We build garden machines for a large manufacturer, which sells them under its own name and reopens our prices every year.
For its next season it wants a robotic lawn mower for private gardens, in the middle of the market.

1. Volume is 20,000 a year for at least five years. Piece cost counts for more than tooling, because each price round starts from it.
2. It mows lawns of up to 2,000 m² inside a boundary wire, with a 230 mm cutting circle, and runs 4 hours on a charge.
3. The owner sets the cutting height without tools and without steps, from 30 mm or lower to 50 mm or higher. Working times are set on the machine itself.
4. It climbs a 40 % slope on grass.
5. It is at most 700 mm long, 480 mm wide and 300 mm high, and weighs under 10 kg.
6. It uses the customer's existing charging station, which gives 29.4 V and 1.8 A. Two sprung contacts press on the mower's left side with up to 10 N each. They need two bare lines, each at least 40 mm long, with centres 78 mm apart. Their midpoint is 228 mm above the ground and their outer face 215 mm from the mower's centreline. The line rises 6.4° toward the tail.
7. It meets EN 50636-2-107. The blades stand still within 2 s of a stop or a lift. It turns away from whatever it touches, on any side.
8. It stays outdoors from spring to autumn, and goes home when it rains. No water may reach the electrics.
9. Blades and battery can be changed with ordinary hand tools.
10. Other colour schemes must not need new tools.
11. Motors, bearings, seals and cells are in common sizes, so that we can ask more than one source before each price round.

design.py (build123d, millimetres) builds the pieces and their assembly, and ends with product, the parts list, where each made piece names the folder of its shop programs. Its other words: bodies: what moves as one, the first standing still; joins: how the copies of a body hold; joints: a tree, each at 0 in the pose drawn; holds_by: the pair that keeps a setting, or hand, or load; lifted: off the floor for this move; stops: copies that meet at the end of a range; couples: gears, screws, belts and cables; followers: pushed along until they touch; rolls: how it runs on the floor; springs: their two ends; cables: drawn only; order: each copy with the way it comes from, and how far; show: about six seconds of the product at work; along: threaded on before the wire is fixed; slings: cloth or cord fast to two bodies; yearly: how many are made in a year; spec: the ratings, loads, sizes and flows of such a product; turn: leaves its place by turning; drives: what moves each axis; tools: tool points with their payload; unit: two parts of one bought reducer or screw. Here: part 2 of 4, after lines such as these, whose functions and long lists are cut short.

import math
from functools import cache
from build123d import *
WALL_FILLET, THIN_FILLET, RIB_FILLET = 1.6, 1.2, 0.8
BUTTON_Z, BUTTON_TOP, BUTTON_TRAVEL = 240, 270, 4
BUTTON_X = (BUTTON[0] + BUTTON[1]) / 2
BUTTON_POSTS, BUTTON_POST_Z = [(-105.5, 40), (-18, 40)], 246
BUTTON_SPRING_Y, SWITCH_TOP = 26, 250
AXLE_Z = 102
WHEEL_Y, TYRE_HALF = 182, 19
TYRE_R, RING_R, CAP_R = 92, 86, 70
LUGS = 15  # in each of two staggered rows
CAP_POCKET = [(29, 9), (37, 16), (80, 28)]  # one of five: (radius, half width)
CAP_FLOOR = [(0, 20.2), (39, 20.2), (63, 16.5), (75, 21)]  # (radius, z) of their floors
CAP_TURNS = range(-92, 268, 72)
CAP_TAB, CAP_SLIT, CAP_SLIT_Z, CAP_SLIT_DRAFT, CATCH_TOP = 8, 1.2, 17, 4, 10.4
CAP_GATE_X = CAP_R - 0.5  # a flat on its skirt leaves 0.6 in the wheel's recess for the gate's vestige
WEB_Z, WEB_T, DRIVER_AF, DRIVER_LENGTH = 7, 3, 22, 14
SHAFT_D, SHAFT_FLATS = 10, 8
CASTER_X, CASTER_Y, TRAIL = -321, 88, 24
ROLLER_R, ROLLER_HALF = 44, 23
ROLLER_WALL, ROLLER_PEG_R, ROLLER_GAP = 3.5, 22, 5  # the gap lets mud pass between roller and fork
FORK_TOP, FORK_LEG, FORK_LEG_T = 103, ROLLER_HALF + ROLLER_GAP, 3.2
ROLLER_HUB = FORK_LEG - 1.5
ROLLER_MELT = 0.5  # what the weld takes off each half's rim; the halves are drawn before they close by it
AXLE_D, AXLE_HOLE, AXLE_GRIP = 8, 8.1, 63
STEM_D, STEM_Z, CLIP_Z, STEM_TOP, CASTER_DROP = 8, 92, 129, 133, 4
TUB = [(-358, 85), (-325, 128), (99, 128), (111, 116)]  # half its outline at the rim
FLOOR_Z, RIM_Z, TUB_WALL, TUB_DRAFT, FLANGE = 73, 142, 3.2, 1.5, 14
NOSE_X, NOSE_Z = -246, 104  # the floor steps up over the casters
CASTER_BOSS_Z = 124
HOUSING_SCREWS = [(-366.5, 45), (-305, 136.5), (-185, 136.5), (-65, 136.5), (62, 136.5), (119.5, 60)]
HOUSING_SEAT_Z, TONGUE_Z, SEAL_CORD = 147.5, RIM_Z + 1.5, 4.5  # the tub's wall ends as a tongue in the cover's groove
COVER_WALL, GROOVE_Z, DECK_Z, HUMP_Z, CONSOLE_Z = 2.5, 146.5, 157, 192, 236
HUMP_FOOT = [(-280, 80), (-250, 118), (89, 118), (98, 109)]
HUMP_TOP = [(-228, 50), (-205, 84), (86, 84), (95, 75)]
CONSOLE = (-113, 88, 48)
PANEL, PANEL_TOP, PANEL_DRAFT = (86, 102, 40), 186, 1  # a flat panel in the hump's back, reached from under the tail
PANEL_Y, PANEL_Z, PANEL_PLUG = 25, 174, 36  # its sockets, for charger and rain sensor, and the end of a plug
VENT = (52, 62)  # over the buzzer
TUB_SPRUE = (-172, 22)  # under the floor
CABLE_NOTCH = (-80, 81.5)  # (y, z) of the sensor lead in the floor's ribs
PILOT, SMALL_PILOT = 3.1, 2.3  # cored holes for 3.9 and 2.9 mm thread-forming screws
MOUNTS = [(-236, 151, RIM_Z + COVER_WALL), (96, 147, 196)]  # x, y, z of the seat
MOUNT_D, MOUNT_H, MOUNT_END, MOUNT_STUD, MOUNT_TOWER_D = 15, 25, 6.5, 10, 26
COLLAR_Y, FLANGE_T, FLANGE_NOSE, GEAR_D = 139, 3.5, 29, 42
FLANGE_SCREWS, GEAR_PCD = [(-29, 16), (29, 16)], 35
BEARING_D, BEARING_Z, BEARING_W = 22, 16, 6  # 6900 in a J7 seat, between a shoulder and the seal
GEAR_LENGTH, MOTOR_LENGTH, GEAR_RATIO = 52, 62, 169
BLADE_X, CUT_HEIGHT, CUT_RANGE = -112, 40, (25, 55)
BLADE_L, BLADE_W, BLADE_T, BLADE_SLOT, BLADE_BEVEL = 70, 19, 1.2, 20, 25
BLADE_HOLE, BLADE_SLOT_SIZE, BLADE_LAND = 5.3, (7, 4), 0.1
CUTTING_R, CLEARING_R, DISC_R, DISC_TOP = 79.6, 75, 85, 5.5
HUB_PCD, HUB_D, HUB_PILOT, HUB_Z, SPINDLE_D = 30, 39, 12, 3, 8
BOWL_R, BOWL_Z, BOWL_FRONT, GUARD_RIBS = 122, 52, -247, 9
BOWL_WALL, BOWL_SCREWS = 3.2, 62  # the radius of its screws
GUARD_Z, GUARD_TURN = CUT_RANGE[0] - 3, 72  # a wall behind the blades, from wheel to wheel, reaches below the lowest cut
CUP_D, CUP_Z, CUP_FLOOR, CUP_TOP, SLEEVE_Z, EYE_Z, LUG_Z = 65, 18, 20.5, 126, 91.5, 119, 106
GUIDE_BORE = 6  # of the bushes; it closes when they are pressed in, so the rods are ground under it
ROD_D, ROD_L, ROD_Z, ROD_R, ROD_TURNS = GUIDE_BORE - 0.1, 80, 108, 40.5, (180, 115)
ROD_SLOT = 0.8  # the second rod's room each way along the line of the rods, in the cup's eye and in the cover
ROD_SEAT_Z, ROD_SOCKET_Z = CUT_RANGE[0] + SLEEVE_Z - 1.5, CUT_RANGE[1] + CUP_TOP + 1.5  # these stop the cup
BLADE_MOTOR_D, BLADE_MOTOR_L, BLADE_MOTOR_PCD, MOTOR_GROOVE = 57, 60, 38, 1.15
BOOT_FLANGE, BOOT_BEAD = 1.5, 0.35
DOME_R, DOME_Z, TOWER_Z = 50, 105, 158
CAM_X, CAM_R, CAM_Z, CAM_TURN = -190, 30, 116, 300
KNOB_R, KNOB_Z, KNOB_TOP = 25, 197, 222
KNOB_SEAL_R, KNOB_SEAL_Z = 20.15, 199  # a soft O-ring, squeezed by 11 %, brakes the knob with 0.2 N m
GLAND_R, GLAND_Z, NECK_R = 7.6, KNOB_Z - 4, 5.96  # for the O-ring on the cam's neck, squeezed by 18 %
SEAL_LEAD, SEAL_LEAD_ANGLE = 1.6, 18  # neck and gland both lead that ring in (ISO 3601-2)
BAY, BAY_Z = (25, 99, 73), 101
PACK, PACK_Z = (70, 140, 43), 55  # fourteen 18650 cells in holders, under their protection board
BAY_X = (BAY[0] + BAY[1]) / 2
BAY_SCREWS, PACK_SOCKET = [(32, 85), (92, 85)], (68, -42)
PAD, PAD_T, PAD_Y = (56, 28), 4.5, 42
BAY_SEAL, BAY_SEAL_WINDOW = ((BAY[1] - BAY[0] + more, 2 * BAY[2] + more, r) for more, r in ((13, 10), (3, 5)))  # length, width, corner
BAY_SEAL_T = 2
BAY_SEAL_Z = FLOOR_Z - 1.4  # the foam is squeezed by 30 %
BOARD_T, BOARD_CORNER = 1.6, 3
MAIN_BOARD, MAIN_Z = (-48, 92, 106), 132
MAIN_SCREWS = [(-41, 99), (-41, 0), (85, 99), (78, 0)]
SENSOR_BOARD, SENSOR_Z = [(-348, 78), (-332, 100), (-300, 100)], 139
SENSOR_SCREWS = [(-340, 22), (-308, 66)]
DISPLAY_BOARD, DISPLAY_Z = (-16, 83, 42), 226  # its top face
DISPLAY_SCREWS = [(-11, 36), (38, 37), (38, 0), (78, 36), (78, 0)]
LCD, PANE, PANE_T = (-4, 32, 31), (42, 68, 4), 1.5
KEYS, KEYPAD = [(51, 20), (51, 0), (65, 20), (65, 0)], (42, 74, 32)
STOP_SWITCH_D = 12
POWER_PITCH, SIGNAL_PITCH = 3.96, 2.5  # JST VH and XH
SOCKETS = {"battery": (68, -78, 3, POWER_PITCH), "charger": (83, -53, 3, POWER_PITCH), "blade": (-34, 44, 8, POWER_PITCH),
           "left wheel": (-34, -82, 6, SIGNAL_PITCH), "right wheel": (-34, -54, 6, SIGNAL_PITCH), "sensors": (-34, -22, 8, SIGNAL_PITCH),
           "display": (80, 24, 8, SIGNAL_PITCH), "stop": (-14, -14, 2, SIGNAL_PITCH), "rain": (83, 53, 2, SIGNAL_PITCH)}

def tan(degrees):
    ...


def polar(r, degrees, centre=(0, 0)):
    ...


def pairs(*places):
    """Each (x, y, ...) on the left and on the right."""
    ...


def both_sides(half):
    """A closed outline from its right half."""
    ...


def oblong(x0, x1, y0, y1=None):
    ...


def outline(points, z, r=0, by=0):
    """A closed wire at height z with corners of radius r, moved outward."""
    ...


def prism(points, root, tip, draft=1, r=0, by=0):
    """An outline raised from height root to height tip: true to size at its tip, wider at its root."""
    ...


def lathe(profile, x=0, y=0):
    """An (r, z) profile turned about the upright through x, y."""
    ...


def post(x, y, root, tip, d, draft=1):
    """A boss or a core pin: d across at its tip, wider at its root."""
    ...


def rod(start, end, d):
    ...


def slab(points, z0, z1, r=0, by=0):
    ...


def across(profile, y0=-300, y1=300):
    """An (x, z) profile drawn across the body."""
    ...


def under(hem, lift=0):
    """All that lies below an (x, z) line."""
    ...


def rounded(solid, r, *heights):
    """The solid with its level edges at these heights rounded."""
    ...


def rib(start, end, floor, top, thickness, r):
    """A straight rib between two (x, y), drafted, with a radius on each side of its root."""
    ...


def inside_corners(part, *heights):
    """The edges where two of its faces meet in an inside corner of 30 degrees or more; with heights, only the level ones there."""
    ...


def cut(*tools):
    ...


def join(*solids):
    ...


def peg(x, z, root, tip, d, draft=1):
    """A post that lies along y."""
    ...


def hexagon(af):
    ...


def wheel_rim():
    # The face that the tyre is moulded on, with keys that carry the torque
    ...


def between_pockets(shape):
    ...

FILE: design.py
def make_tyre():
    with BuildPart() as tyre:
        join(lathe([(RING_R - 2, -TYRE_HALF), (TYRE_R - 2, -TYRE_HALF), (TYRE_R - 0.3, -TYRE_HALF + 2), (TYRE_R, 0), (TYRE_R - 0.3, TYRE_HALF - 2.5), (TYRE_R - 2, TYRE_HALF - 0.5), (RING_R - 2, TYRE_HALF - 0.5)]))
        # Each lug crosses one half of the tread and runs on as a low ridge over the other
        paddle = [(TYRE_R - 2, -3.6), (TYRE_R + 2, -2.6), (AXLE_Z - 1, -2.2), (AXLE_Z, -1.2), (AXLE_Z, 1.2), (AXLE_Z - 1, 2.2), (TYRE_R + 2, 2.6), (TYRE_R - 2, 3.6)]
        ridge = [(TYRE_R - 2, -3), (TYRE_R + 2, -1.6), (TYRE_R + 2, 1.6), (TYRE_R - 2, 3)]
        for row in (1, -1):
            lug = slab(paddle, 0, row * (TYRE_HALF - 1.5)).fuse(slab(ridge, 0, -row * (TYRE_HALF - 2)))
            join(*(lug.rotate(Axis.Z, -96 + (k + (row < 0) / 2) * 360 / LUGS) for k in range(LUGS)))
        cut(wheel_rim())
    return tyre.part


def cap_pocket(turn, wall=0.0):
    shape, low = both_sides(CAP_POCKET), TYRE_HALF - 4 - wall
    sides = Solid.make_loft([outline(shape, low, 4, 0.8 * wall - 3), outline(shape, low + 12, 4, 0.8 * wall + 1.5)], ruled=True)
    floor = [(r, z - wall) for r, z in CAP_FLOOR]
    return (sides - lathe([*floor, (RING_R + 5, floor[-1][1]), (RING_R + 5, 0), (0, 0)])).rotate(Axis.Z, turn)


def cap_slits():
    return [slit for side in (-1, 1) for slit in between_pockets(prism(oblong(CAP_R - 4, CAP_R + 2, side * CAP_TAB / 2, side * (CAP_TAB / 2 + CAP_SLIT)), WEB_Z - 1, CAP_SLIT_Z, CAP_SLIT_DRAFT))]


def make_wheel_cap():
    edge, crown, foot = TYRE_HALF + 0.5, TYRE_HALF + 5, WEB_Z
    with BuildPart() as cap:
        join(lathe([(0, crown), (15, crown), (15.3, crown - 0.6), (16.3, crown - 0.6), (16.6, crown), (40, crown - 0.6), (CAP_R - 0.4, edge), (CAP_R - 0.1, foot + 3.3),
                    (CAP_R - 0.1, foot + 2.2), (CAP_R - 0.7, foot), (0, foot)]))
        cut(across([(CAP_GATE_X, 0), (CAP_GATE_X, foot + 3.3), (CAP_GATE_X - 0.15, crown), (RING_R, crown), (RING_R, 0)]))
        # Five slit tabs, each with a barb
        barb = lathe([(CAP_R - 1, foot), (CAP_R - 0.6, foot), (CAP_R + 0.6, foot + 2.2), (CAP_R + 0.6, foot + 3.3), (CAP_R - 1, foot + 3.3)])
        join(*between_pockets(barb & slab(oblong(0, RING_R, CAP_TAB / 2 + 0.5), 0, edge)))
        room = lathe([(0, crown - 2.2), (40, crown - 2.8), (CAP_R - 2.3, edge - 2), (CAP_R - 1.9, foot - 1), (0, foot - 1)])
        cut(rounded(room, THIN_FILLET, edge - 2).cut(*(cap_pocket(turn, 2) for turn in CAP_TURNS)))
        cut(*(cap_pocket(turn) for turn in CAP_TURNS), *cap_slits())
        behind_pockets = inside_corners(cap.part).filter_by(lambda edge: edge.length > 40 and edge.center().Z < CAP_SLIT_Z)
        fillet(behind_pockets, RIB_FILLET)
    return cap.part


def shaft_flats(z0, z1, play=0.0):
    return Solid.make_cylinder(SHAFT_D / 2 + play, z1 - z0, Plane((0, 0, z0))) & slab(oblong(-9, 9, SHAFT_FLATS / 2 + play), z0 - 1, z1 + 1)


def make_wheel_driver():
    # A sintered hexagon between the shaft's flats and the wheel
    with BuildPart() as driver:
        with BuildSketch():
            RegularPolygon(DRIVER_AF / 2, 6, major_radius=False)
            fillet(vertices(), 1.5)
        extrude(amount=DRIVER_LENGTH)
        cut(shaft_flats(-1, DRIVER_LENGTH + 1, 0.05))
    return driver.part


def roller_profile(wall, z0):
    """Half the roller: a crowned tread that rounds into a sunken side."""
    r, h = ROLLER_R - wall, ROLLER_HALF - wall
    with BuildPart() as half:
        with BuildSketch(Plane.XZ):
            with BuildLine():
                Spline((r, 0), (r - 2, h * 0.5), (r - 6.5, h * 0.87), (ROLLER_R - 14, h), tangents=((-0.03, 1), (-1, 0)))
                Polyline((ROLLER_R - 14, h), (ROLLER_R - 17 + wall / 2, h - 2), (0, h - 2), (0, z0), *([(r, z0)] if z0 else []), (r, 0))
            make_face()
        revolve(axis=Axis.Z)
    return half.part


def bush_seat(x, y, face, way, shaft):
    """For a flanged bush that is pressed in from a face, upward (1) or downward (-1), with a lead-in."""
    r, deep = shaft / 2 + 0.95, shaft - 0.5
    return lathe([(radius, face + way * depth) for radius, depth in ((0, -1), (r + 0.3, -1), (r + 0.3, 0), (r, 0.3), (r, deep), (0, deep))], x, y)


def make_roller_half():
    """Two are welded rim to rim on a ring-shaped hot plate, and close until their hubs and spokes meet; the peg of each enters the socket of the other."""
    with BuildPart() as half:
        join(roller_profile(0, 0))
        spoke = prism(oblong(0, ROLLER_R, 0.9), ROLLER_HALF, ROLLER_MELT, 0.5)
        cut(roller_profile(ROLLER_WALL, -1).cut(*(spoke.rotate(Axis.Z, a) for a in range(0, 360, 60))))
        join(lathe([(0, ROLLER_MELT), (7.3, ROLLER_MELT), (7.7, ROLLER_HALF - 4), (7.5, ROLLER_HUB), (0, ROLLER_HUB)]))
        join(post(0, ROLLER_PEG_R, ROLLER_HALF - 3.5, ROLLER_MELT, 4), post(0, ROLLER_PEG_R, 1, -2.5, 2.8), post(0, -ROLLER_PEG_R, ROLLER_HALF - 3.5, ROLLER_MELT, 5.6))
        cut(post(0, 0, -1, ROLLER_HUB - 1, AXLE_D + 0.6, 0.6), bush_seat(0, 0, ROLLER_HUB, -1, AXLE_D), post(0, -ROLLER_PEG_R, -1, ROLLER_HALF - 6, 2.7, 0.6))
    return half.part


def make_caster_fork():
    # Its origin is on the floor under the stem; the roller trails toward +x
    crown, half = FORK_TOP - 4, FORK_LEG + FORK_LEG_T + 7
    with BuildPart() as fork:
        join(prism([(-14, -16), (-10, -half), (TRAIL + 10, -half), (TRAIL + 10, half), (-10, half), (-14, 16)], crown, crown + 3, 0, r=3))
        leg = [(-9, crown + 1), (TRAIL - 10, ROLLER_R - 4), (TRAIL - 5, ROLLER_R - 10), (TRAIL + 5, ROLLER_R - 10), (TRAIL + 8.5, ROLLER_R - 4), (TRAIL + 9.5, crown + 1)]
        for side in (-1, 1):
            join(across(leg) & prism(oblong(-20, 50, side * FORK_LEG, side * (FORK_LEG + FORK_LEG_T)), crown + 2, ROLLER_R - 11, 0.52))
            # A rib outside each leg
            ends = ((crown + 1, 1.4, half - 0.5), (ROLLER_R + 11, 0.9, FORK_LEG + FORK_LEG_T + 1))
            join(Solid.make_loft([outline(oblong(TRAIL - 5 - t, TRAIL - 5 + t, side * (FORK_LEG + 1), side * y), z) for z, t, y in ends], ruled=True))
        join(post(0, 0, crown + 1, STEM_Z - 1.5, 14), post(0, 0, crown + 1, FORK_TOP, 15))
        cut(lathe(STEM_BLANK), rod((TRAIL, -half, ROLLER_R), (TRAIL, half, ROLLER_R), AXLE_HOLE))
    return fork.part


STEM_R, CLIP_GROOVE = STEM_D / 2 - 0.06, (7, 0.95)
STEM_BLANK = [(0, STEM_Z), (STEM_R - 0.6, STEM_Z), (STEM_R, STEM_Z + 0.6), (STEM_R, STEM_TOP - 0.5), (STEM_R - 0.5, STEM_TOP), (0, STEM_TOP)]


def make_caster_stem():
    # Knurled where the fork is moulded on, with a groove for a DIN 6799 clip
    with BuildPart() as stem:
        join(lathe(STEM_BLANK))
        cut(lathe(oblong(CLIP_GROOVE[0] / 2, STEM_D, CLIP_Z, CLIP_Z + CLIP_GROOVE[1])))
    return stem.part


AXLE_R, AXLE_END, AXLE_GROOVE = AXLE_D / 2 - 0.04, AXLE_GRIP + 4, CLIP_GROOVE
AXLE_BLANK = [(0, -2), (5.3, -2), (6, -1.3), (6, 0), (AXLE_R, 0), (AXLE_R, AXLE_END - 0.5), (AXLE_R - 0.5, AXLE_END), (0, AXLE_END)]


def make_roller_axle():
    # A headed pin with a groove for a DIN 6799 clip
    with BuildPart() as axle:
        join(lathe(AXLE_BLANK))
        cut(lathe(oblong(AXLE_GROOVE[0] / 2, AXLE_D, AXLE_GRIP, AXLE_GRIP + AXLE_GROOVE[1])))
    return axle.part


# ---- Chassis ----
def tub_line(z, by):
    return outline(both_sides(TUB), z, 12, by)


def tub_form(z0, z1, wall=0.0):
    """The tub's drafted outside between two heights, less the step over the casters; with a wall, the room inside it."""
    sides = Solid.make_loft([tub_line(z, -wall - (RIM_Z - z) * tan(TUB_DRAFT)) for z in (z0, z1)], ruled=True)
    step = NOSE_Z + 1.3 * wall  # it carries the casters
    return sides - under([(-400, step), (NOSE_X - 8 + wall * 0.7, step), (NOSE_X + wall * 0.7 + 3, FLOOR_Z - 10.5 + wall)])


def pedestals():
    """(x, y, floor, top) of the hollow posts that carry the boards."""
    main = [(x, y, BAY_Z if BAY[0] < x and abs(y) < BAY[2] else FLOOR_Z, MAIN_Z) for x, y in pairs(*MAIN_SCREWS)]
    return main + [(x, y, NOSE_Z, SENSOR_Z) for x, y in pairs(*SENSOR_SCREWS)]


def tub_hollows(wall=0.0):
    """What is cored from below: boot recess, battery bay, the cam's foot and the boards' posts; with a wall, their outsides."""
    low = lambda z: z - 2 if not wall else z + 1
    hollows = [post(BLADE_X, 0, low(FLOOR_Z), DOME_Z + wall, 2 * (DOME_R + wall)),
               prism(oblong(*BAY), low(FLOOR_Z), BAY_Z + wall, 1, r=4, by=wall),
               post(CAM_X, 0, low(FLOOR_Z), CAM_Z - TUB_WALL + wall, 13 + 2 * wall)]
    for x, y, floor, top in pedestals():
        hollows.append(post(x, y, low(floor), top - 12 + wall * 0.8, 4.5 + 1.6 * wall))
    return hollows


def bowl_screws():
    return [polar(BOWL_SCREWS, a, (BLADE_X, 0)) for a in range(45, 360, 90)]


def bay_windows(z0, z1):
    return [prism(oblong(BAY[0] + 8, BAY[1] - 8, side * 18, side * (BAY[2] - 10)), z1, z0, 0, r=5) for side in (-1, 1)]


def tower_bore():
    return post(BLADE_X, 0, TOWER_Z + 1, DOME_Z - 1, CUP_D + 2.3, 0.5)


def rods(centre=BLADE_X):
    return [polar(ROD_R, turn, (centre, 0)) for turn in ROD_TURNS]


def rod_line(centre=BLADE_X):
    """At the second rod, with x along the line from the first."""
    (x0, y0), (x1, y1) = rods(centre)
    return Location((x1, y1, 0), (0, 0, math.degrees(math.atan2(y1 - y0, x1 - x0))))

def make_tub():
    # The sealed chassis that carries drives, cutter and boards
    drafted = Solid.extrude(Face(Wire.make_polygon([(-400, y, z) for y, z in [(-150, RIM_Z - 2.8), (-130, RIM_Z - TUB_WALL), (130, RIM_Z - TUB_WALL), (150, RIM_Z - 2.8), (150, RIM_Z), (-150, RIM_Z)]])), (600, 0, 0))
    flange = slab(both_sides(TUB), RIM_Z - 4, RIM_Z + 1, 12, FLANGE) & drafted
    with BuildPart() as tub:
        join(tub_form(FLOOR_Z, TONGUE_Z), flange)
        fillet(inside_corners(tub.part, RIM_Z - TUB_WALL, NOSE_Z), WALL_FILLET)
        fillet(inside_corners(tub.part, RIM_Z), 0.5)
        join(*(post(x, y, RIM_Z - 1, RIM_Z - 14, 8.2) for x, y in pairs(*HOUSING_SCREWS)))
        # A collar and four bosses for each wheel drive
        for side in (-1, 1):
            join(peg(0, AXLE_Z, side * 125, side * COLLAR_Y, 53), *(peg(x, AXLE_Z + z, side * 125, side * COLLAR_Y, 8.2) for x, z in pairs(*FLANGE_SCREWS)))
        room = tub_form(FLOOR_Z + TUB_WALL, TONGUE_Z + 1, TUB_WALL)
        cut(room.fillet(WALL_FILLET, [edge for edge in room.edges() if edge.bounding_box().max.Z < RIM_Z]))
        for side in (-1, 1):
            cut(peg(0, AXLE_Z, side * (COLLAR_Y + 1), side * 120, 44.9, 0.5), *(peg(x, AXLE_Z + z, side * (COLLAR_Y + 1), side * 126.5, PILOT, 0) for x, z in pairs(*FLANGE_SCREWS)))
        join(*tub_hollows(TUB_WALL))
        # The tower that backs the motor cup when a blade strikes, the cam's pivot, and bosses
        join(post(BLADE_X, 0, DOME_Z + 1, TOWER_Z, CUP_D + 8.2, 0.5), post(CAM_X, 0, CAM_Z - 1, CAM_Z + 12, 9.6, 0.5))
        join(*(post(x, y, top - 11, top, 6.4) for x, y, _, top in pedestals()))
        join(*(post(x, y, FLOOR_Z + 1, FLOOR_Z + 15, 8.2) for x, y in [*bowl_screws(), *pairs(*BAY_SCREWS)]))
        join(*(post(x, y, NOSE_Z + 1, CASTER_BOSS_Z, 16) for x, y in pairs((CASTER_X, CASTER_Y))))
        fillet(inside_corners(tub.part, FLOOR_Z + TUB_WALL, BAY_Z + TUB_WALL, DOME_Z + TUB_WALL, NOSE_Z + 1.3 * TUB_WALL), WALL_FILLET)
        # The tower's gussets
        gusset = across([(35, DOME_Z + 1), (DOME_R, DOME_Z + 1), (DOME_R, DOME_Z + 5), (36.4, TOWER_Z - 4), (35, TOWER_Z - 4)]) & prism(oblong(0, 60, 0.7), DOME_Z, TOWER_Z, 0.5)
        join(*(gusset.rotate(Axis.Z, a).translate((BLADE_X, 0, 0)) for a in (30, 90, 150, 210, 270, 330)))
        # Ribs stiffen the nose and tie the casters' bosses to its walls; they are low round the bosses' caps
        nose, floor = NOSE_Z + 1.3 * TUB_WALL, FLOOR_Z + TUB_WALL
        for x, half in ((CASTER_X, 125.5), (CASTER_X - 27, 94.5), (CASTER_X + 29, 125.5), (CASTER_X + 56, 125.5)):
            join(rib((x, -half), (x, half), nose, CASTER_BOSS_Z - 9 - 4 * (x > CASTER_X), 2, RIB_FILLET))
        run_out = under([(-400, RIM_Z), (NOSE_X - 18, RIM_Z), (NOSE_X - 8, nose - 0.5)])
        join(*(rib((x0, y), (NOSE_X - 8.2, y), nose, CASTER_BOSS_Z - 9, 2, RIB_FILLET) & run_out for x0, y in pairs((-353, CASTER_Y), (-356, 0))))
        # Ribs across the floor
        join(*(rib((BLADE_X, side * (DOME_R + 1.5)), (BLADE_X, side * 125.5), floor, FLOOR_Z + 12, 1.6, RIB_FILLET) for side in (-1, 1)))
        join(*(rib((x, -125.5), (x, 125.5), floor, FLOOR_Z + 12, 1.6, RIB_FILLET) for x in (CAM_X - 24, -52)))
        y, z = CABLE_NOTCH
        cut(prism(oblong(CAM_X - 27, BLADE_X + 3, y - 2.1, y + 2.1), FLOOR_Z + 13, z - 2.2, 0.5))
        cut(*tub_hollows())
        fillet(inside_corners(tub.part, BAY_Z, DOME_Z), WALL_FILLET)
        cut(*bay_windows(BAY_Z - 1, BAY_Z + 4))
        join(pad_rim(0, BAY_Z - 1.5, BAY_Z + 1))
        # Seats that the guide rods are pressed into, and slots for the cup's sleeve and eye
        slot = prism(oblong(25, 45, 7.4), TOWER_Z + 1, ROD_SEAT_Z, 0.5)
        cut(*(slot.rotate(Axis.Z, turn).translate((BLADE_X, 0, 0)) for turn in ROD_TURNS))
        join(*(post(x, y, DOME_Z + 1, ROD_SEAT_Z, 11) for x, y in rods()))
        r = ROD_D / 2 - 0.03
        cut(*(lathe([(0, ROD_Z), (r, ROD_Z), (r, ROD_SEAT_Z - 0.4), (r + 0.8, ROD_SEAT_Z + 0.4), (0, ROD_SEAT_Z + 0.4)], x, y) for x, y in rods()))
        cut(tower_bore(), post(CAM_X, 0, CAM_Z + 13, CAM_Z, 4.6))
        cut(*(post(x, y, top + 1, top - 8, SMALL_PILOT, 0) for x, y, _, top in pedestals()))
        cut(*(post(x, y, FLOOR_Z - 1, FLOOR_Z + 12.5, PILOT, 0) for x, y in [*bowl_screws(), *pairs(*BAY_SCREWS)]))
        cut(*(post(x, y, RIM_Z + 1, RIM_Z - 12, PILOT, 0) for x, y in pairs(*HOUSING_SCREWS)))
        for x, y in pairs((CASTER_X, CASTER_Y)):  # seats for two bushes
            cut(lathe([(0, NOSE_Z - 1), (4.95, NOSE_Z - 1), (4.95, NOSE_Z + 7.5), (4.5, NOSE_Z + 8), (4.4, CASTER_BOSS_Z - 8), (4.95, CASTER_BOSS_Z - 7.5), (4.95, CASTER_BOSS_Z + 1), (0, CASTER_BOSS_Z + 1)], x, y))
    return tub.part


def cover_form(wall=0.0):
    """The cover's deck, hump, socket panel and console; with a wall, the room under them."""
    deck = Solid.make_loft([tub_line(RIM_Z + 1 - 2 * bool(wall), -TUB_WALL - 0.7 - wall), tub_line(DECK_Z - wall, -TUB_WALL - 1.1 - wall)], ruled=True)
    hump = Solid.make_loft([outline(both_sides(line), z, 12, -by) for line, z, by in ((HUMP_FOOT, DECK_Z - 0.5 - wall, 0.1 * wall + 1.2 * bool(wall)), (HUMP_TOP, HUMP_Z - wall, 0.7 * wall))], ruled=True)
    panel = prism(oblong(*PANEL), DECK_Z - 0.8 - wall, PANEL_TOP - wall, PANEL_DRAFT, r=4, by=-wall)
    return deck.fuse(hump, panel, prism(oblong(*CONSOLE), HUMP_Z - 1 - wall, CONSOLE_Z - wall, 2, r=10, by=-wall))


def mount_tower(x, y, z, wall=0.0):
    return post(x, y, RIM_Z + 1 - 2 * bool(wall), z - wall, MOUNT_TOWER_D - 2 * wall, 0.6)


def panel_x(wall=0.0):
    """The panel's outer or inner face at the height of its sockets."""
    return PANEL[1] - wall + (PANEL_TOP - wall - PANEL_Z) * tan(PANEL_DRAFT)


def panel_holes():
    return [rod((panel_x(COVER_WALL) - 1, y, PANEL_Z), (panel_x() + 30, y, PANEL_Z), 8.3) for y in (-PANEL_Y, PANEL_Y)]


def key_outline(x, y):
    return oblong(x - 4.5, x + 4.5, y - 7.5, y + 7.5)


def console_holes(z0, z1):
    return [slab(oblong(LCD[0] + 3, LCD[1] - 3, LCD[2] - 3), z0, z1, 2), *(slab(key_outline(x, y), z0, z1, 3, 0.4) for x, y in pairs(*KEYS)),
            post(BUTTON_X, 0, z0, z1, STOP_SWITCH_D + 0.2, 0)]


def make_cover():
    under_console = CONSOLE_Z - COVER_WALL
    with BuildPart() as cover:
        join(slab(both_sides(TUB), RIM_Z, RIM_Z + COVER_WALL, 12, FLANGE), Solid.make_loft([tub_line(RIM_Z + 1, 3.1), tub_line(GROOVE_Z + COVER_WALL, 2.9)], ruled=True), cover_form())
        fillet(inside_corners(cover.part, RIM_Z + COVER_WALL, GROOVE_Z + COVER_WALL, DECK_Z, HUMP_Z), THIN_FILLET)
        # Ears for the shell's mounts, each with a rim that centres it; the rear ones stand on towers, which a web ties to the hump
        for x, y, z in pairs(*MOUNTS):
            half = MOUNT_TOWER_D / 2 + 1
            join(slab(oblong(x - half, x + half, math.copysign(130, y), y + math.copysign(half, y)), RIM_Z, RIM_Z + COVER_WALL, 9))
            join(lathe([(MOUNT_D / 2 + 0.1, z - 1), (MOUNT_D / 2 + 2, z - 1), (MOUNT_D / 2 + 2, z + 0.8), (MOUNT_D / 2 + 0.8, z + 0.8), (MOUNT_D / 2 + 0.1, z + 0.1)], x, y))
        for x, y, z in pairs(MOUNTS[1]):
            side = math.copysign(1, y)
            join(mount_tower(x, y, z), prism([(x - 3, y - side * 11.5), (x - 1, y - side * 11.5), (x - 17, side * 84), (x - 19, side * 84)], RIM_Z + 1, HUMP_Z - 4, 0.5))
        # A boss for each housing screw, with a web to the groove's wall
        for x, y in pairs(*HOUSING_SCREWS):
            turn = math.copysign(90, -y) if abs(y) > TUB[1][1] else 180 * (x > 0)
            join(post(x, y, RIM_Z + 1, HOUSING_SEAT_Z, 8.2), prism(oblong(0, 6.5, 1.2), RIM_Z + 1, HOUSING_SEAT_Z - 0.3).rotate(Axis.Z, turn).translate((x, y, 0)))
        # The stop button's posts and the pegs of its springs, collars for the two O-rings under the knob, and its pointer
        join(*(post(x, y, CONSOLE_Z - 1, BUTTON_POST_Z, 7.9, 0.5) for x, y in pairs(*BUTTON_POSTS)), *(post(x, y, CONSOLE_Z - 1, CONSOLE_Z + 7, 6.6) for x, y in pairs((BUTTON_X, BUTTON_SPRING_Y))))
        join(post(CAM_X, 0, HUMP_Z - 1, KNOB_Z - 0.3, 20), prism([(CAM_X + KNOB_R + 2, 0), (CAM_X + KNOB_R + 9, -2), (CAM_X + KNOB_R + 9, 2)], HUMP_Z - 1, HUMP_Z + 2, 1, r=0.5))
        r, z = KNOB_SEAL_R, KNOB_SEAL_Z
        join(lathe([(r - 2, HUMP_Z - 1), (r + 1.3, HUMP_Z - 1), (r + 1.2, z), (r + 0.01, z), (r - 0.03, z + 4), (r - 0.5, z + 5), (r - 1.8, z + 5)], CAM_X))
        fillet(inside_corners(cover.part, HUMP_Z), RIB_FILLET)
        cut(cover_form(COVER_WALL))
        cut(Solid.make_loft([tub_line(RIM_Z - 1, 0.7), tub_line(GROOVE_Z, 0.5)], ruled=True) - Solid.make_loft([tub_line(RIM_Z + 1, -TUB_WALL - 0.7), tub_line(GROOVE_Z + 1, -TUB_WALL - 0.5)], ruled=True))
        fillet(inside_corners(cover.part, GROOVE_Z, DECK_Z - COVER_WALL, HUMP_Z - COVER_WALL, under_console), THIN_FILLET)
        cut(*(rounded(mount_tower(x, y, z, COVER_WALL), THIN_FILLET, z - COVER_WALL) for x, y, z in pairs(MOUNTS[1])), *(post(x, y, z - 4, z + 1, 4.4, 0) for x, y, z in pairs(*MOUNTS)))
        # A rim round the keypad, and bosses for the display board
        join(slab(oblong(*KEYPAD), under_console - 3, under_console + 1, 4, 1.6), *(post(x, y, under_console + 1, DISPLAY_Z, 6.2) for x, y in pairs(*DISPLAY_SCREWS)))
        fillet(inside_corners(cover.part, under_console), RIB_FILLET)
        cut(slab(oblong(*KEYPAD), DISPLAY_Z, under_console, 4, 0.2))
        # Sockets with a lead-in for the guide rods: a round one for the first, a slot for the second
        r, z, roof_z = ROD_D / 2 + 0.03, ROD_SOCKET_Z, HUMP_Z - COVER_WALL - 0.5
        slot = oblong(-r - ROD_SLOT, r + ROD_SLOT, r)
        join(post(*rods()[0], HUMP_Z - 1, z, 11), rod_line() * prism(slot, HUMP_Z - 1, z, r=2.5, by=2.5))
        cut(lathe([(0, z - 0.5), (r + 1.5, z - 0.5), (r, z + 1), (r, roof_z), (0, roof_z)], *rods()[0]))
        cut(rod_line() * Solid.make_loft([outline(slot, level, 2.5, by) for level, by in ((z - 0.5, 1.5), (z + 1, 0), (roof_z, 0))], ruled=True))
        cut(*(post(x, y, DISPLAY_Z - 1, under_console, SMALL_PILOT, 0) for x, y in pairs(*DISPLAY_SCREWS)))
        cut(*(post(x, y, BUTTON_POST_Z + 1, CONSOLE_Z - 0.3, PILOT, 0) for x, y in pairs(*BUTTON_POSTS)), *(post(x, y, CONSOLE_Z + 8, CONSOLE_Z, 3.2) for x, y in pairs((BUTTON_X, BUTTON_SPRING_Y))))
        mouth = GLAND_R + (SEAL_LEAD + 0.3) * tan(SEAL_LEAD_ANGLE)
        gland = lathe([(0, HUMP_Z - 4), (6.15, HUMP_Z - 4), (6.15, GLAND_Z), (GLAND_R, GLAND_Z), (GLAND_R, KNOB_Z - 0.3 - SEAL_LEAD), (mouth, KNOB_Z), (0, KNOB_Z)], CAM_X)
        cut(rounded(gland, 1, KNOB_Z - 0.3 - SEAL_LEAD))
        cut(*console_holes(under_console - 0.5, CONSOLE_Z + 1), post(*VENT, HUMP_Z - 4, HUMP_Z + 1, 8.2, 0), *panel_holes())
        cut(*(post(x, y, RIM_Z - 1, HOUSING_SEAT_Z + 1, 4.3, 0.5) for x, y in pairs(*HOUSING_SCREWS)))
    return cover.part


def make_cover_seal():
    # Sponge cord, which the cover's groove grips by its sides: squeezed by a third, it takes 0.3 N a mm, or 35 N a screw
    path = tub_line((TONGUE_Z + GROOVE_Z) / 2, -TUB_WALL / 2)
    with BuildPart() as seal:
        with BuildSketch(Plane(path @ 0, z_dir=path % 0)):
            Circle(SEAL_CORD / 2)
        sweep(path=path)
    return seal.part


def bay_flange():
    return oblong(BAY[0] - 8.5, BAY[1] + 8.5, BAY[2] + 19)


def battery_tray(wall=0.0):
    return prism(oblong(*BAY), FLOOR_Z - 2 + 4 * bool(wall), PACK_Z - 3 - TUB_WALL + wall, 2, r=6, by=TUB_WALL - wall - 0.5)


def pad_rim(y, z0, z1):
    shape = oblong(BAY_X - PAD[0] / 2, BAY_X + PAD[0] / 2, y - PAD[1] / 2, y + PAD[1] / 2)
    return slab(shape, z0, z1, 3, 1.3) - slab(shape, z0 - 1, z1 + 1, 3, 0.1)


def make_battery_cover():
    top = BAY_SEAL_Z
    with BuildPart() as cover:
        join(slab(bay_flange(), top - TUB_WALL, top, 10), battery_tray(), *(post(x, y, top - 1, FLOOR_Z, 9) for x, y in pairs(*BAY_SCREWS)))
        fillet(inside_corners(cover.part, top - TUB_WALL), WALL_FILLET)
        # Lips on both sides of the seal, ribs that locate the pack, and rims round its pads
        join(slab(oblong(*BAY), top - 1, FLOOR_Z - 0.2, 3.5, 1.4))
        join(slab(oblong(*BAY), top - 1, FLOOR_Z - 0.2, 3.5, 7.6) - slab(oblong(*BAY), top - 2, FLOOR_Z, 3.5, 6.6))
        cut(rounded(battery_tray(TUB_WALL), WALL_FILLET, PACK_Z - 3), *(post(x, y, top - 4, FLOOR_Z + 1, 4.4, 0) for x, y in pairs(*BAY_SCREWS)))
        floor, (length, width, _) = PACK_Z - 3, PACK
        ribs = [oblong(BAY_X + side * (length / 2 + 0.2), BAY_X + side * (length / 2 + 3), y - 0.7, y + 0.7) for side in (-1, 1) for y in (-20, 20)]
        ribs += [oblong(BAY_X + x - 0.7, BAY_X + x + 0.7, side * (width / 2 + 0.2), side * (width / 2 + 4)) for side in (-1, 1) for x in (-20, 20)]
        join(*(prism(rib, floor - 1, top - 1, 0.5) for rib in ribs), *(pad_rim(y, floor - 1, floor + 1.5) for y in (-PAD_Y, PAD_Y)))
    return cover.part


def make_battery_seal():
    with BuildPart() as seal:
        with BuildSketch():
            RectangleRounded(*BAY_SEAL)
            RectangleRounded(*BAY_SEAL_WINDOW, mode=Mode.SUBTRACT)
        extrude(amount=BAY_SEAL_T)
    return seal.part


def make_battery_pad():
    with BuildPart() as pad:
        with BuildSketch():
            RectangleRounded(*PAD, 3)
        extrude(amount=PAD_T)
    return pad.part


def bowl_dome(wall=0.0):
    """The coved room that the disc runs in; its outside when wall is 0."""
    r, top = BOWL_R + BOWL_WALL - wall, FLOOR_Z - wall
    with BuildPart() as dome:
        with BuildSketch(Plane.XZ):
            with BuildLine():
                Polyline((r - 18 + wall, top), (0, top), (0, BOWL_Z + 1 - 2 * bool(wall)), (r + 0.1, BOWL_Z + 1 - 2 * bool(wall)), (r, FLOOR_Z - 17))
                RadiusArc((r, FLOOR_Z - 17), (r - 18 + wall, top), -(18.2 - wall))
            make_face()
        revolve(axis=Axis.Z)
    return dome.part.translate((BLADE_X, 0, 0))


def make_blade_bowl():
    edge = BOWL_R + 5
    with BuildPart() as bowl:
        with BuildSketch(Plane.XY.offset(BOWL_Z)):
            with Locations((BLADE_X, 0)):
                Circle(edge)
            with Locations(((BOWL_FRONT + BLADE_X) / 2, 0)):
                Rectangle(BLADE_X - BOWL_FRONT, 2 * edge)
            fillet(vertices().filter_by_position(Axis.X, BOWL_FRONT - 1, BOWL_FRONT + 1), 8)
        extrude(amount=BOWL_WALL)
        join(bowl_dome())
        # Guard ribs ahead of the blades, sloped at the front
        for k in range(GUARD_RIBS):
            y = (k - GUARD_RIBS // 2) * 28
            end = min(BLADE_X - math.sqrt((edge - 3) ** 2 - min(abs(y) - 2, edge - 4) ** 2), BOWL_FRONT + 55)
            side = across([(BOWL_FRONT + 1, BOWL_Z + 1), (BOWL_FRONT + 6, BOWL_Z - 8), (end - 1.5, BOWL_Z - 8), (end - 0.5, BOWL_Z + 1)])
            join(side & prism(oblong(BOWL_FRONT, BLADE_X, y - 1.1, y + 1.1), BOWL_Z + 2, BOWL_Z - 9, 1.5))
        cut(bowl_dome(BOWL_WALL))
        # The wall behind the blades, with sloped ends
        wall = lathe([(BOWL_R + 0.3, BOWL_Z + 1), (BOWL_R + 4.5, BOWL_Z + 1), (BOWL_R + 3.4, GUARD_Z + 0.5), (BOWL_R + 2.9, GUARD_Z), (BOWL_R + 0.7, GUARD_Z)], BLADE_X)
        end = polar(BOWL_R, GUARD_TURN, (BLADE_X, 0))[0]
        join(wall & across([(end - 2, BOWL_Z + 2), (end + 6, GUARD_Z - 1), (BLADE_X + edge, GUARD_Z - 1), (BLADE_X + edge, BOWL_Z + 2)]))
        # A step that clamps the boot against the tub
        join(lathe([(DOME_R - 4, FLOOR_Z - 4), (DOME_R + 7.5, FLOOR_Z - 4), (DOME_R + 7.6, FLOOR_Z - 2), (DOME_R - 4, FLOOR_Z - 2)], BLADE_X))
        cut(post(BLADE_X, 0, FLOOR_Z + 1, FLOOR_Z - BOOT_FLANGE, 2 * DOME_R + 12), post(BLADE_X, 0, FLOOR_Z, FLOOR_Z - 5, 2 * DOME_R - 6, 0))
        cut(*(post(x, y, FLOOR_Z + 1, FLOOR_Z - 4, 4.4, 0) for x, y in bowl_screws()))
        # A pocket for the vestige of the tub's sprue
        cut(post(*TUB_SPRUE, FLOOR_Z + 1, FLOOR_Z - 1, 9, 30))
    return bowl.part


# ---- Wheel drives: z is the axle, outward from the tub's collar ----
# Gearmotor, flange, bearing and seals
def gear_screws():
    return [polar(GEAR_PCD / 2, a) for a in range(45, 360, 90)]


def flange_casting(stock=0.0):
    """With stock, the bearing's bore is as cast."""
    with BuildPart() as flange:
        join(prism([(-35, -22), (-14, -28), (14, -28), (35, -22), (35, 22), (14, 28), (-14, 28), (-35, 22)], 0, FLANGE_T, 2, r=5))
        join(post(0, 0, FLANGE_T - 1, FLANGE_NOSE, 27.6, 1.2), lathe([(GEAR_D / 2 + 0.1, 0.5), (22.5, 0.5), (22.45, -2.2), (22.15, -2.6), (GEAR_D / 2 + 0.25, -2.6)]))
        gusset = across([(13, 2), (26, 2), (26, FLANGE_T + 1), (14, 20), (13, 20)]) & prism(oblong(0, 40, 0.8), 0, 21, 1.5)
        join(*(gusset.rotate(Axis.Z, a) for a in range(0, 360, 90)))
        seat, draft = BEARING_D / 2 - stock, 0.4 * stock
        cut(lathe([(0, -1), (10.8, -1), (10.2, BEARING_Z - 3), (9.5, BEARING_Z - 2.5), (9.5, BEARING_Z + stock), (seat - draft, BEARING_Z + stock), (seat + draft, FLANGE_NOSE - 0.5 - stock),
                   (BEARING_D / 2 + 0.5, FLANGE_NOSE), (BEARING_D / 2 + 0.5, FLANGE_NOSE + 1), (0, FLANGE_NOSE + 1)]))
        cut(lathe([(23.2, -0.1), (23.3, 1.5), (25.9, 1.5), (26, -0.1)]))  # for an O-ring 47 x 2
        cut(*(post(x, y, FLANGE_T + 0.1, -1, 4.2, 2) for x, y in pairs(*FLANGE_SCREWS)), *(post(x, y, FLANGE_T + 0.1, -0.1, 3.3, 2) for x, y in gear_screws()))
    return flange.part


def make_drive_flange():
    return flange_casting()


SHAFT_END = WHEEL_Y + WEB_Z - COLLAR_Y  # flush with the wheel's web: the screw tightens on steel
SHAFT_SHOULDER = SHAFT_END - WEB_T - DRIVER_LENGTH
MOTOR_TAIL = -GEAR_LENGTH - MOTOR_LENGTH


def make_gearbox():
    r = GEAR_D / 2
    with BuildPart() as box:
        join(lathe([(5.05, 2), (10, 2), (10, 0), (r - 0.5, 0), (r, -0.5), (r, -GEAR_LENGTH), (6, -GEAR_LENGTH), (6, -GEAR_LENGTH + 4), (r - 3.5, -GEAR_LENGTH + 4), (r - 3.5, -10), (5.05, -10)]))
        cut(*(post(x, y, 1, -9, 3, 0) for x, y in gear_screws()))
    return box.part


def make_gearbox_output():
    """The three planet carriers as one drum, and the k5 shaft with two flats and an M5 hole, by which the bearing is drawn on."""
    with BuildPart() as output:
        join(lathe([(0, SHAFT_SHOULDER), (SHAFT_D / 2, SHAFT_SHOULDER), (SHAFT_D / 2, -10.05), (17, -10.05), (17, -GEAR_LENGTH + 4.5), (4.5, -GEAR_LENGTH + 4.5), (4.5, -GEAR_LENGTH + 13), (0, -GEAR_LENGTH + 13)]))
        join(shaft_flats(SHAFT_SHOULDER, SHAFT_END))
        cut(post(0, 0, SHAFT_END + 1, SHAFT_END - 14, 5, 0), lathe([(SHAFT_D / 2 - 1.5, SHAFT_END + 1), (SHAFT_D / 2 + 1, SHAFT_END + 1), (SHAFT_D / 2 + 1, SHAFT_END - 1.5)]))
    return output.part


def make_wheel_motor():
    r = GEAR_D / 2 - 0.5
    with BuildPart() as motor:
        join(lathe([(2.55, -GEAR_LENGTH), (r - 1, -GEAR_LENGTH), (r, -GEAR_LENGTH - 1), (r, MOTOR_TAIL), (2.55, MOTOR_TAIL), (2.55, MOTOR_TAIL + 8), (14.5, MOTOR_TAIL + 8), (14.5, -GEAR_LENGTH - 5), (2.55, -GEAR_LENGTH - 5)]))
    return motor.part


def make_wheel_rotor():
    with BuildPart() as rotor:
        join(lathe([(0, -GEAR_LENGTH + 12), (4, -GEAR_LENGTH + 12), (4, -GEAR_LENGTH + 3), (2.5, -GEAR_LENGTH + 3), (2.5, -GEAR_LENGTH - 5.05), (14, -GEAR_LENGTH - 5.05), (14, MOTOR_TAIL + 18), (5, MOTOR_TAIL + 18),
                    (5, MOTOR_TAIL + 8.05), (2.5, MOTOR_TAIL + 8.05), (2.5, MOTOR_TAIL - 2), (8, MOTOR_TAIL - 2), (8, MOTOR_TAIL - 5), (0, MOTOR_TAIL - 5)]))
    return rotor.part


def make_wheel_encoder():
    with BuildPart() as encoder:
        join(lathe([(9, MOTOR_TAIL), (18, MOTOR_TAIL), (18, MOTOR_TAIL - 8), (17, MOTOR_TAIL - 9), (0, MOTOR_TAIL - 9), (0, MOTOR_TAIL - 6), (9, MOTOR_TAIL - 6)]))
    return encoder.part


# ---- Cutter: z = 0 is the cutting edge ----
def hub_screws():
    return [polar(HUB_PCD / 2, a) for a in (30, 150, 270)]


def blade_motor_screws():
    return [polar(BLADE_MOTOR_PCD / 2, a) for a in range(45, 360, 90)]


def make_blade():
    """Ground on both long edges, and the same either way round."""
    bevel = (BLADE_T - BLADE_LAND) / tan(BLADE_BEVEL)
    with BuildPart() as blade:
        with BuildSketch(Plane.YZ):
            Polygon(*((side * y, z) for side, order in ((1, 1), (-1, -1)) for y, z in [(BLADE_W / 2, 0), (BLADE_W / 2, BLADE_LAND), (BLADE_W / 2 - bevel, BLADE_T)][::order]), align=None)
        extrude(amount=BLADE_L / 2, both=True)
        with BuildSketch():
            Circle(BLADE_HOLE / 2)
            with Locations((-BLADE_SLOT, 0), (BLADE_SLOT, 0)):
                SlotOverall(*BLADE_SLOT_SIZE)
        extrude(amount=BLADE_T, mode=Mode.SUBTRACT)
    return blade.part


def make_blade_disc():
    """The cutting blades lie under it along x, the clearing blades on top along y."""
    web, half = DISC_TOP - 2.5, BLADE_W / 2 + 0.2
    with BuildPart() as disc:
        join(lathe([(0, HUB_Z - 2.5), (22, HUB_Z - 2.5), (24.5, web), (DISC_R, web), (DISC_R - 0.1, DISC_TOP + 2.5), (DISC_R - 2, DISC_TOP + 2.5), (DISC_R - 2.5, DISC_TOP), (23, DISC_TOP), (HUB_D / 2 + 0.3, HUB_Z), (0, HUB_Z)]))
        for turn in (0, 180):
            # A channel with a peg for a cutting blade, and ribs back to the hub. Its walls reach below the edges and take a stone's blow before the peg does
            inner = CUTTING_R - BLADE_L / 2
            under_side = [slab(oblong(inner, DISC_R + 3, half), BLADE_T, DISC_TOP), slab(oblong(CUTTING_R - BLADE_SLOT - 3, CUTTING_R - BLADE_SLOT + 3, 1.8), 0, 2, 1.7),
                          *(prism(oblong(21, DISC_R - 8, side * half, side * (half + 2.4)), web + 1, -1.2, 0.5) for side in (-1, 1)), *(slab(oblong(21.5, inner + 1, y - 0.7, y + 0.7), BLADE_T, web + 1) for y in (-4, 0, 4))]
            join(*(s.rotate(Axis.Z, turn) for s in under_side))
            # A bed with a peg for a clearing blade, a seat for its screw, and a curved fin
            cut(slab(oblong(DISC_R - 5, DISC_R + 1, half), DISC_TOP, DISC_TOP + 5).rotate(Axis.Z, turn + 90), slab(oblong(DISC_R - 5, DISC_R + 1, half), DISC_TOP, DISC_TOP + 5).rotate(Axis.Z, turn))
            fin = Face(Wire([Edge.make_three_point_arc((50, -30, 0.5), (37, 0, 0.5), (50, 30, 0.5)), Edge.make_three_point_arc((50, 30, 0.5), (40.5, 0, 0.5), (50, -30, 0.5))]))
            top_side = [slab(oblong(CLEARING_R - BLADE_SLOT - 3, CLEARING_R - BLADE_SLOT + 3, 1.8), DISC_TOP - 1, DISC_TOP + BLADE_T, 1.7), post(CLEARING_R, 0, web + 1, web - 2, 15),
                        Solid.extrude(fin, (0, 0, web)) & slab(oblong(0, 47, 30), 0, 9), *(slab(oblong(20, 39.5, y - 0.7, y + 0.7), BLADE_T, web + 1) for y in (-10, 10)),
                        *(slab(oblong(CLEARING_R - 30, DISC_R - 4, side * half, side * (half + 2.4)), DISC_TOP - 1, DISC_TOP + 2) for side in (-1, 1))]
            join(*(s.rotate(Axis.Z, turn + 90) for s in top_side))
            cut(post(*polar(CUTTING_R, turn), -1, DISC_TOP + 1, 5.3, 0), post(*polar(CLEARING_R, turn + 90), -1, DISC_TOP + 1, 5.3, 0))
        cut(post(0, 0, -1, DISC_TOP, HUB_PILOT + 0.15, 0), *(post(x, y, -1, DISC_TOP, 4.4, 0) for x, y in hub_screws()))
    return disc.part


HUB_PROFILE = [(HUB_PILOT / 2 - 0.5, 0), (HUB_PILOT / 2, 0.5), (HUB_PILOT / 2, HUB_Z), (HUB_D / 2 - 0.5, HUB_Z), (HUB_D / 2, HUB_Z + 0.5), (HUB_D / 2, HUB_Z + 6.5),
               (HUB_D / 2 - 0.5, HUB_Z + 7), (8, HUB_Z + 7), (8, HUB_Z + 12.5), (7.5, HUB_Z + 13)]
HUB_BORE, HUB_PIN, HUB_PIN_HOLE, HUB_PIN_Z = SPINDLE_D, 3, 2.98, HUB_Z + 10


def hub_pin_hole(d):
    return rod((0, -9, HUB_PIN_Z), (0, 9, HUB_PIN_Z), d)


def make_disc_hub():
    # Pinned to the motor's shaft; three M4 holes
    top = HUB_PROFILE[-1][1]
    with BuildPart() as hub:
        join(lathe([(HUB_BORE / 2, 0), *HUB_PROFILE, (HUB_BORE / 2 + 0.4, top), (HUB_BORE / 2, top - 0.4)]))
        cut(hub_pin_hole(HUB_PIN_HOLE), *(post(x, y, 0, top, 4, 0) for x, y in hub_screws()))
    return hub.part


def make_motor_cup():
    lug_end = CAM_X + CAM_R - 6 - BLADE_X
    with BuildPart() as cup:
        join(post(0, 0, CUP_TOP, CUP_Z, CUP_D, 0.5), post(0, 0, CUP_Z + 1, CUP_Z - BOOT_FLANGE, 50))
        # The sleeve for two bushes and the slotted eye, each on a web, and the lug that rides on the cam
        (x0, y0), at_eye = rods(0)[0], rod_line(0)
        slot = oblong(-ROD_D / 2 - ROD_SLOT, ROD_D / 2 + ROD_SLOT, ROD_D / 2 + 0.08)
        join(post(x0, y0, CUP_TOP, SLEEVE_Z, 11.6, 0.5), at_eye * prism(slot, CUP_TOP, EYE_Z, 0.5, 2.5, 2.2))
        join(*(prism(oblong(CUP_D / 2 - 1, ROD_R - 3, half), CUP_TOP, z, 0.5).rotate(Axis.Z, turn) for turn, z, half in zip(ROD_TURNS, (SLEEVE_Z, EYE_Z), (2.4, 3))))
        with BuildSketch(Plane.YZ.offset(-ROD_R)):
            with BuildLine():
                Polyline((-2, LUG_Z + 2), (-2.17, CUP_TOP), (2.17, CUP_TOP), (2, LUG_Z + 2))
                ThreePointArc((2, LUG_Z + 2), (0, LUG_Z), (-2, LUG_Z + 2))
            make_face()
        extrude(amount=lug_end + ROD_R)
        cut(post(x0, y0, CUP_TOP, SLEEVE_Z, GUIDE_BORE + 0.8, 0.5), bush_seat(x0, y0, CUP_TOP, -1, GUIDE_BORE), bush_seat(x0, y0, SLEEVE_Z, 1, GUIDE_BORE))
        cut(at_eye * Solid.make_loft([outline(slot, z, 2.5, by) for z, by in ((EYE_Z - 0.5, 1), (EYE_Z + 1, 0), (EYE_Z + 4, 0), (CUP_TOP + 0.5, 0.2))], ruled=True))
        cut(rounded(post(0, 0, CUP_TOP + 1, CUP_FLOOR, CUP_D - 5.2, 0.5), THIN_FILLET, CUP_FLOOR), post(0, 0, CUP_Z - 3, CUP_FLOOR + 1, 25.2, 0))
        cut(*(post(x, y, CUP_Z - 3, CUP_FLOOR + 1, 4.4, 0) for x, y in blade_motor_screws()))
        cut(lathe(oblong(22.3, 24.3, CUP_FLOOR - MOTOR_GROOVE, CUP_FLOOR + 1)))  # for an O-ring 45 x 1.5, outside the screws
    return cup.part


BOOT_RING_D, BOOT_RING_BORE, BOOT_RING_HOLE, BOOT_RING_T = 71, 26, 4.5, 1


def make_boot_ring():
    with BuildPart() as plate:
        with BuildSketch():
            Circle(BOOT_RING_D / 2)
            Circle(BOOT_RING_BORE / 2, mode=Mode.SUBTRACT)
            with Locations(*blade_motor_screws()):
                Circle(BOOT_RING_HOLE / 2, mode=Mode.SUBTRACT)
        extrude(amount=BOOT_RING_T)
    return plate.part


BOOT_FOLD = (38, 88, 2.8, 3.5)  # radius and height of its middle, inner and outer radius of the fold

def make_boot():
    # A rolling diaphragm of 40 Shore A between tub and motor cup; it takes about 3 N, and the cutter's 9 N draw it down
    r, z, inner, outer = BOOT_FOLD
    cup = CUT_HEIGHT + CUP_Z
    foot, seat = cup - BOOT_FLANGE, FLOOR_Z - BOOT_FLANGE
    with BuildPart() as boot:
        with BuildSketch(Plane.XZ):
            with BuildLine():
                Polyline((r - outer, z), (r - outer, cup), (26, cup), (26, foot), (r - inner, foot), (r - inner, z))
                ThreePointArc((r - inner, z), (r, z + inner), (r + inner, z))
                Polyline((r + inner, z), (r + inner, seat), (DOME_R + 5, seat), (DOME_R + 5, FLOOR_Z), (r + outer, FLOOR_Z), (r + outer, z))
                ThreePointArc((r + outer, z), (r, z + outer), (r - outer, z))
            make_face()
        revolve(axis=Axis.Z)
        for middle, top in ((28, cup), (DOME_R + 3, FLOOR_Z)):  # each flange is clamped on a bead
            join(lathe([(middle - 1.4, top - BOOT_BEAD), (middle + 1.4, top - BOOT_BEAD), (middle + 0.5, top + BOOT_BEAD), (middle - 0.5, top + BOOT_BEAD)]))
    return boot.part


def make_blade_motor():
    r, top = BLADE_MOTOR_D / 2, CUP_FLOOR + BLADE_MOTOR_L
    with BuildPart() as motor:
        join(lathe([(4.05, CUP_FLOOR - 2), (12.5, CUP_FLOOR - 2), (12.5, CUP_FLOOR), (r - 1, CUP_FLOOR), (r, CUP_FLOOR + 1), (r, top - 2), (r - 2, top), (0, top), (0, top - 3), (4.05, top - 3),
                    (4.05, top - 12), (14, top - 12), (14, CUP_FLOOR + 10), (4.05, CUP_FLOOR + 10)]))
        cut(*(post(x, y, CUP_FLOOR - 1, CUP_FLOOR + 8, 4, 0) for x, y in blade_motor_screws()))
    return motor.part


def make_blade_rotor():
    r, top = SPINDLE_D / 2 - 0.01, CUP_FLOOR + BLADE_MOTOR_L
    with BuildPart() as rotor:
        join(lathe([(0, 0), (r - 0.5, 0), (r, 0.5), (r, CUP_FLOOR + 10.05), (13.5, CUP_FLOOR + 10.05), (13.5, top - 12.05), (r, top - 12.05), (r, top - 4), (0, top - 4)]))
        cut(hub_pin_hole(HUB_PIN))
    return rotor.part


# ---- Height setting ----
def knob_spigot(z0, z1, play=0.0):
    return post(0, 0, z0, z1, 10.8 + play, 0.5) & prism(oblong(-9, 9, 4.3 + play / 2), z0 - 1, z1 + 1, 0.5)


def make_height_cam():
    """One helical turn lifts the motor cup; the post between its ends stops the knob both ways."""
    low, rise = CUT_RANGE[0] + LUG_Z - 0.05, (CUT_RANGE[1] - CUT_RANGE[0]) / CAM_TURN
    top, lead_in = low + 38, 10
    with BuildPart() as cam:
        join(lathe([(0, CAM_Z), (CAM_R + 0.4, CAM_Z), (CAM_R - 0.1, top), (CAM_R - 2.6, top), (CAM_R - 3.1, CAM_Z + 3), (0, CAM_Z + 3)]))
        helix = Edge.make_helix(360 * rise, (CAM_TURN + 2 * lead_in) * rise, CAM_R, center=(0, 0, low - lead_in * rise))
        section = Face(Wire.make_polygon([(r, 0, z + low - lead_in * rise) for r, z in oblong(CAM_R - 6, CAM_R + 3, 0, 45)]))
        ramp = Solid.sweep(section, helix, is_frenet=True).rotate(Axis.Z, -lead_in)
        beside_lug = lambda r, turn, off: polar(off, turn + 90, polar(r, turn))
        stop = prism([beside_lug(15, 0, -2.45), beside_lug(45, 0, -2.45), beside_lug(45, CAM_TURN, 2.2), beside_lug(15, CAM_TURN, 2.2)], CAM_Z, top + 1, 0.6)
        cut(ramp - stop)
        neck = lathe([(0, HUMP_Z - 4), (NECK_R + 0.08, HUMP_Z - 4), (NECK_R, KNOB_Z - SEAL_LEAD), (NECK_R - SEAL_LEAD * tan(SEAL_LEAD_ANGLE), KNOB_Z), (0, KNOB_Z)])
        join(post(0, 0, CAM_Z + 1, HUMP_Z - COVER_WALL - 0.3, 14.6, 0.5), rounded(neck, 1, KNOB_Z - SEAL_LEAD), knob_spigot(KNOB_Z - 1, KNOB_Z + 12))
        fillet(inside_corners(cam.part, CAM_Z + 3), THIN_FILLET)
        cut(lathe([(0, CAM_Z - 1), (5.05, CAM_Z - 1), (4.2, HUMP_Z - 6), (3.3, HUMP_Z - 5), (3.2, KNOB_Z - 3), (1.7, KNOB_Z - 1), (0, KNOB_Z - 1)]))
        cut(post(0, 0, KNOB_Z + 13, KNOB_Z + 0.7, PILOT - 0.15, 0.5))
    return cam.part


def make_height_knob():
    floor = KNOB_Z + 12
    with BuildPart() as knob:
        join(lathe([(0, KNOB_Z), (KNOB_R, KNOB_Z), (KNOB_R - 0.5, KNOB_TOP - 1.5), (KNOB_R - 2, KNOB_TOP), (0, KNOB_TOP)]))
        cut(*(post(*polar(KNOB_R + 2.6, a), KNOB_TOP + 1, KNOB_Z + 4, 7) for a in range(10, 360, 20)))  # grip
        cut(lathe([(8.2, KNOB_Z - 1), (KNOB_R - 1.6, KNOB_Z - 1), (KNOB_R - 3, KNOB_Z + 1), (KNOB_R - 3.7, KNOB_TOP - 2.5), (8.5, KNOB_TOP - 2.5)]))
        fillet(inside_corners(knob.part, KNOB_TOP - 2.5), THIN_FILLET)
        cut(knob_spigot(KNOB_Z - 1, floor, 0.1), post(0, 0, floor - 1, floor + 3, 4.3, 0), rounded(post(0, 0, KNOB_TOP + 1, floor + 2.5, 9.6), RIB_FILLET, floor + 2.5))
        # A collar keeps the neck's O-ring down in its gland, under the lead-ins
        join(lathe([(NECK_R + 0.25, KNOB_Z + 1), (GLAND_R - 0.15, KNOB_Z + 1), (GLAND_R - 0.2, GLAND_Z + 2.6), (NECK_R + 0.3, GLAND_Z + 2.6)]))
        # A tick for each 5 mm of cutting height
        for k in range(7):
            cut(slab(oblong(KNOB_R - 11, KNOB_R - 4, 0.6), KNOB_TOP - 0.5, KNOB_TOP + 1).rotate(Axis.Z, k * CAM_TURN / 6))
    return knob.part


# ---- Boards and controls ----
def board(shape, holes, pins=()):
    with BuildPart() as laminate:
        join(slab(shape, 0, BOARD_T, BOARD_CORNER))
        cut(*(post(x, y, -1, BOARD_T + 1, 3.2, 0) for x, y in pairs(*holes)), *(post(x, y, -1, BOARD_T + 1, 1.7, 0) for x, y in pins))
    return laminate.part


def make_main_board():
    power_pins = [(x, y + (k - (ways - 1) / 2) * pitch) for x, y, ways, pitch in SOCKETS.values() if pitch == POWER_PITCH for k in range(ways)]
    return board(oblong(*MAIN_BOARD), MAIN_SCREWS, power_pins)


def make_sensor_board():
    return board(both_sides(SENSOR_BOARD), SENSOR_SCREWS)


def make_display_board():
    return board(oblong(*DISPLAY_BOARD), DISPLAY_SCREWS)


KEY_SWITCH_HEIGHT = 3.8
KEY_SINK, KEY_GAP = 0.8, 0.3  # the keys sink as their frame is squeezed, and then stand this far off the switches


def keypad_room():
    return prism(oblong(*KEYPAD), DISPLAY_Z - 1, CONSOLE_Z - COVER_WALL - 1, 1, r=4, by=-2.2)


def make_keypad():
    """A bead on its frame is squeezed between board and console and seals the keys' holes."""
    top = CONSOLE_Z - COVER_WALL
    with BuildPart() as pad:
        join(prism(oblong(*KEYPAD), DISPLAY_Z, top + 1, 1, r=4))
        cut(prism(oblong(*KEYPAD), top + 2, top, 5, r=4, by=-2))
        join(*(prism(key_outline(x, y), top - 0.5, CONSOLE_Z + 2 + KEY_SINK, 1, r=3) for x, y in pairs(*KEYS)))
        cut(keypad_room())
        join(*(post(x, y, top, DISPLAY_Z + KEY_SWITCH_HEIGHT + KEY_SINK + KEY_GAP, 4) for x, y in pairs(*KEYS)))
    return pad.part


def make_display_pane():
    with BuildPart() as pane:
        with BuildSketch():
            RectangleRounded(*PANE)
        extrude(amount=PANE_T)
    return pane.part


def coil_spring(outer, wire, length):
    with BuildPart() as spring:
        Cylinder(outer / 2, length, align=(Align.CENTER, Align.CENTER, Align.MIN))
        Hole(outer / 2 - wire)
    return spring.part


BUTTON_COIL = (9, 0.6, BUTTON_TOP - 2.4 - CONSOLE_Z)  # outer diameter, wire, fitted length


def make_button_spring():
    return coil_spring(*BUTTON_COIL)


# ---- Bought parts ----
def turned(profile):
    with BuildPart() as part:
        join(lathe(profile))
    return part.part


def tube(bore, outside, z0, z1):
    return turned(oblong(bore / 2, outside / 2, z0, z1))


def washer(bore, outside, thickness):
    return tube(bore, outside, 0, thickness)


def screw(d, length, head, height, key, point=0.0):
    """A round-headed screw with a six-sided drive; with a point, it forms its own thread."""
    tip = [(d / 10, -length), (d / 2, point - length)] if point else [(d * 0.38, -length), (d / 2, d * 0.12 - length)]
    with BuildPart() as part:
        join(lathe([(0, -length), *tip, (d / 2, 0), (head / 2, 0), (head / 2, height * 0.55), (head * 0.33, height), (0, height)]))
        cut(slab(hexagon(key), height * 0.35, height + 1))
    return part.part


def tapping_screw(d, length):
    return screw(d, length, 1.9 * d, 0.83 * d, 0.75 * d, 0.8 * d)


def cap_screw(d, length, head, key):
    with BuildPart() as part:
        join(lathe([(0, -length), (d * 0.38, -length), (d / 2, d * 0.12 - length), (d / 2, 0), (head / 2, 0), (head / 2, 0.9 * d), (head * 0.45, d), (0, d)]))
        cut(slab(hexagon(key), d * 0.45, d + 1))
    return part.part


def make_collar_screw():
    with BuildPart() as part:
        join(lathe([(0, -9.5), (1.2, -9.5), (1.95, -8.5), (1.95, 0), (6, 0), (6, 1), (3.7, 1.2), (3.5, 3), (2.4, 3.8), (0, 3.8)]))
        cut(slab(hexagon(3), 1.5, 5))
    return part.part


def hex_bolt(d, length, af, height):
    with BuildPart() as part:
        join(slab(hexagon(af), 0, height), lathe([(0, -length), (d * 0.38, -length), (d / 2, d * 0.12 - length), (d / 2, 1), (0, 1)]))
    return part.part


def hex_nut(d, af, height, collar=0.0):
    with BuildPart() as part:
        join(slab(hexagon(af), 0, height), *([post(0, 0, height - 1, height + collar, af - 1, 0)] if collar else []))
        cut(post(0, 0, -1, height + collar + 1, d, 0))
    return part.part


def dowel(d, length):
    return turned([(0, 0), (0.4 * d, 0), (d / 2, 0.1 * d), (d / 2, length - 0.1 * d), (0.4 * d, length), (0, length)])


def o_ring(bore, cord):
    with BuildPart() as part:
        Torus((bore + cord) / 2, cord / 2)
    return part.part
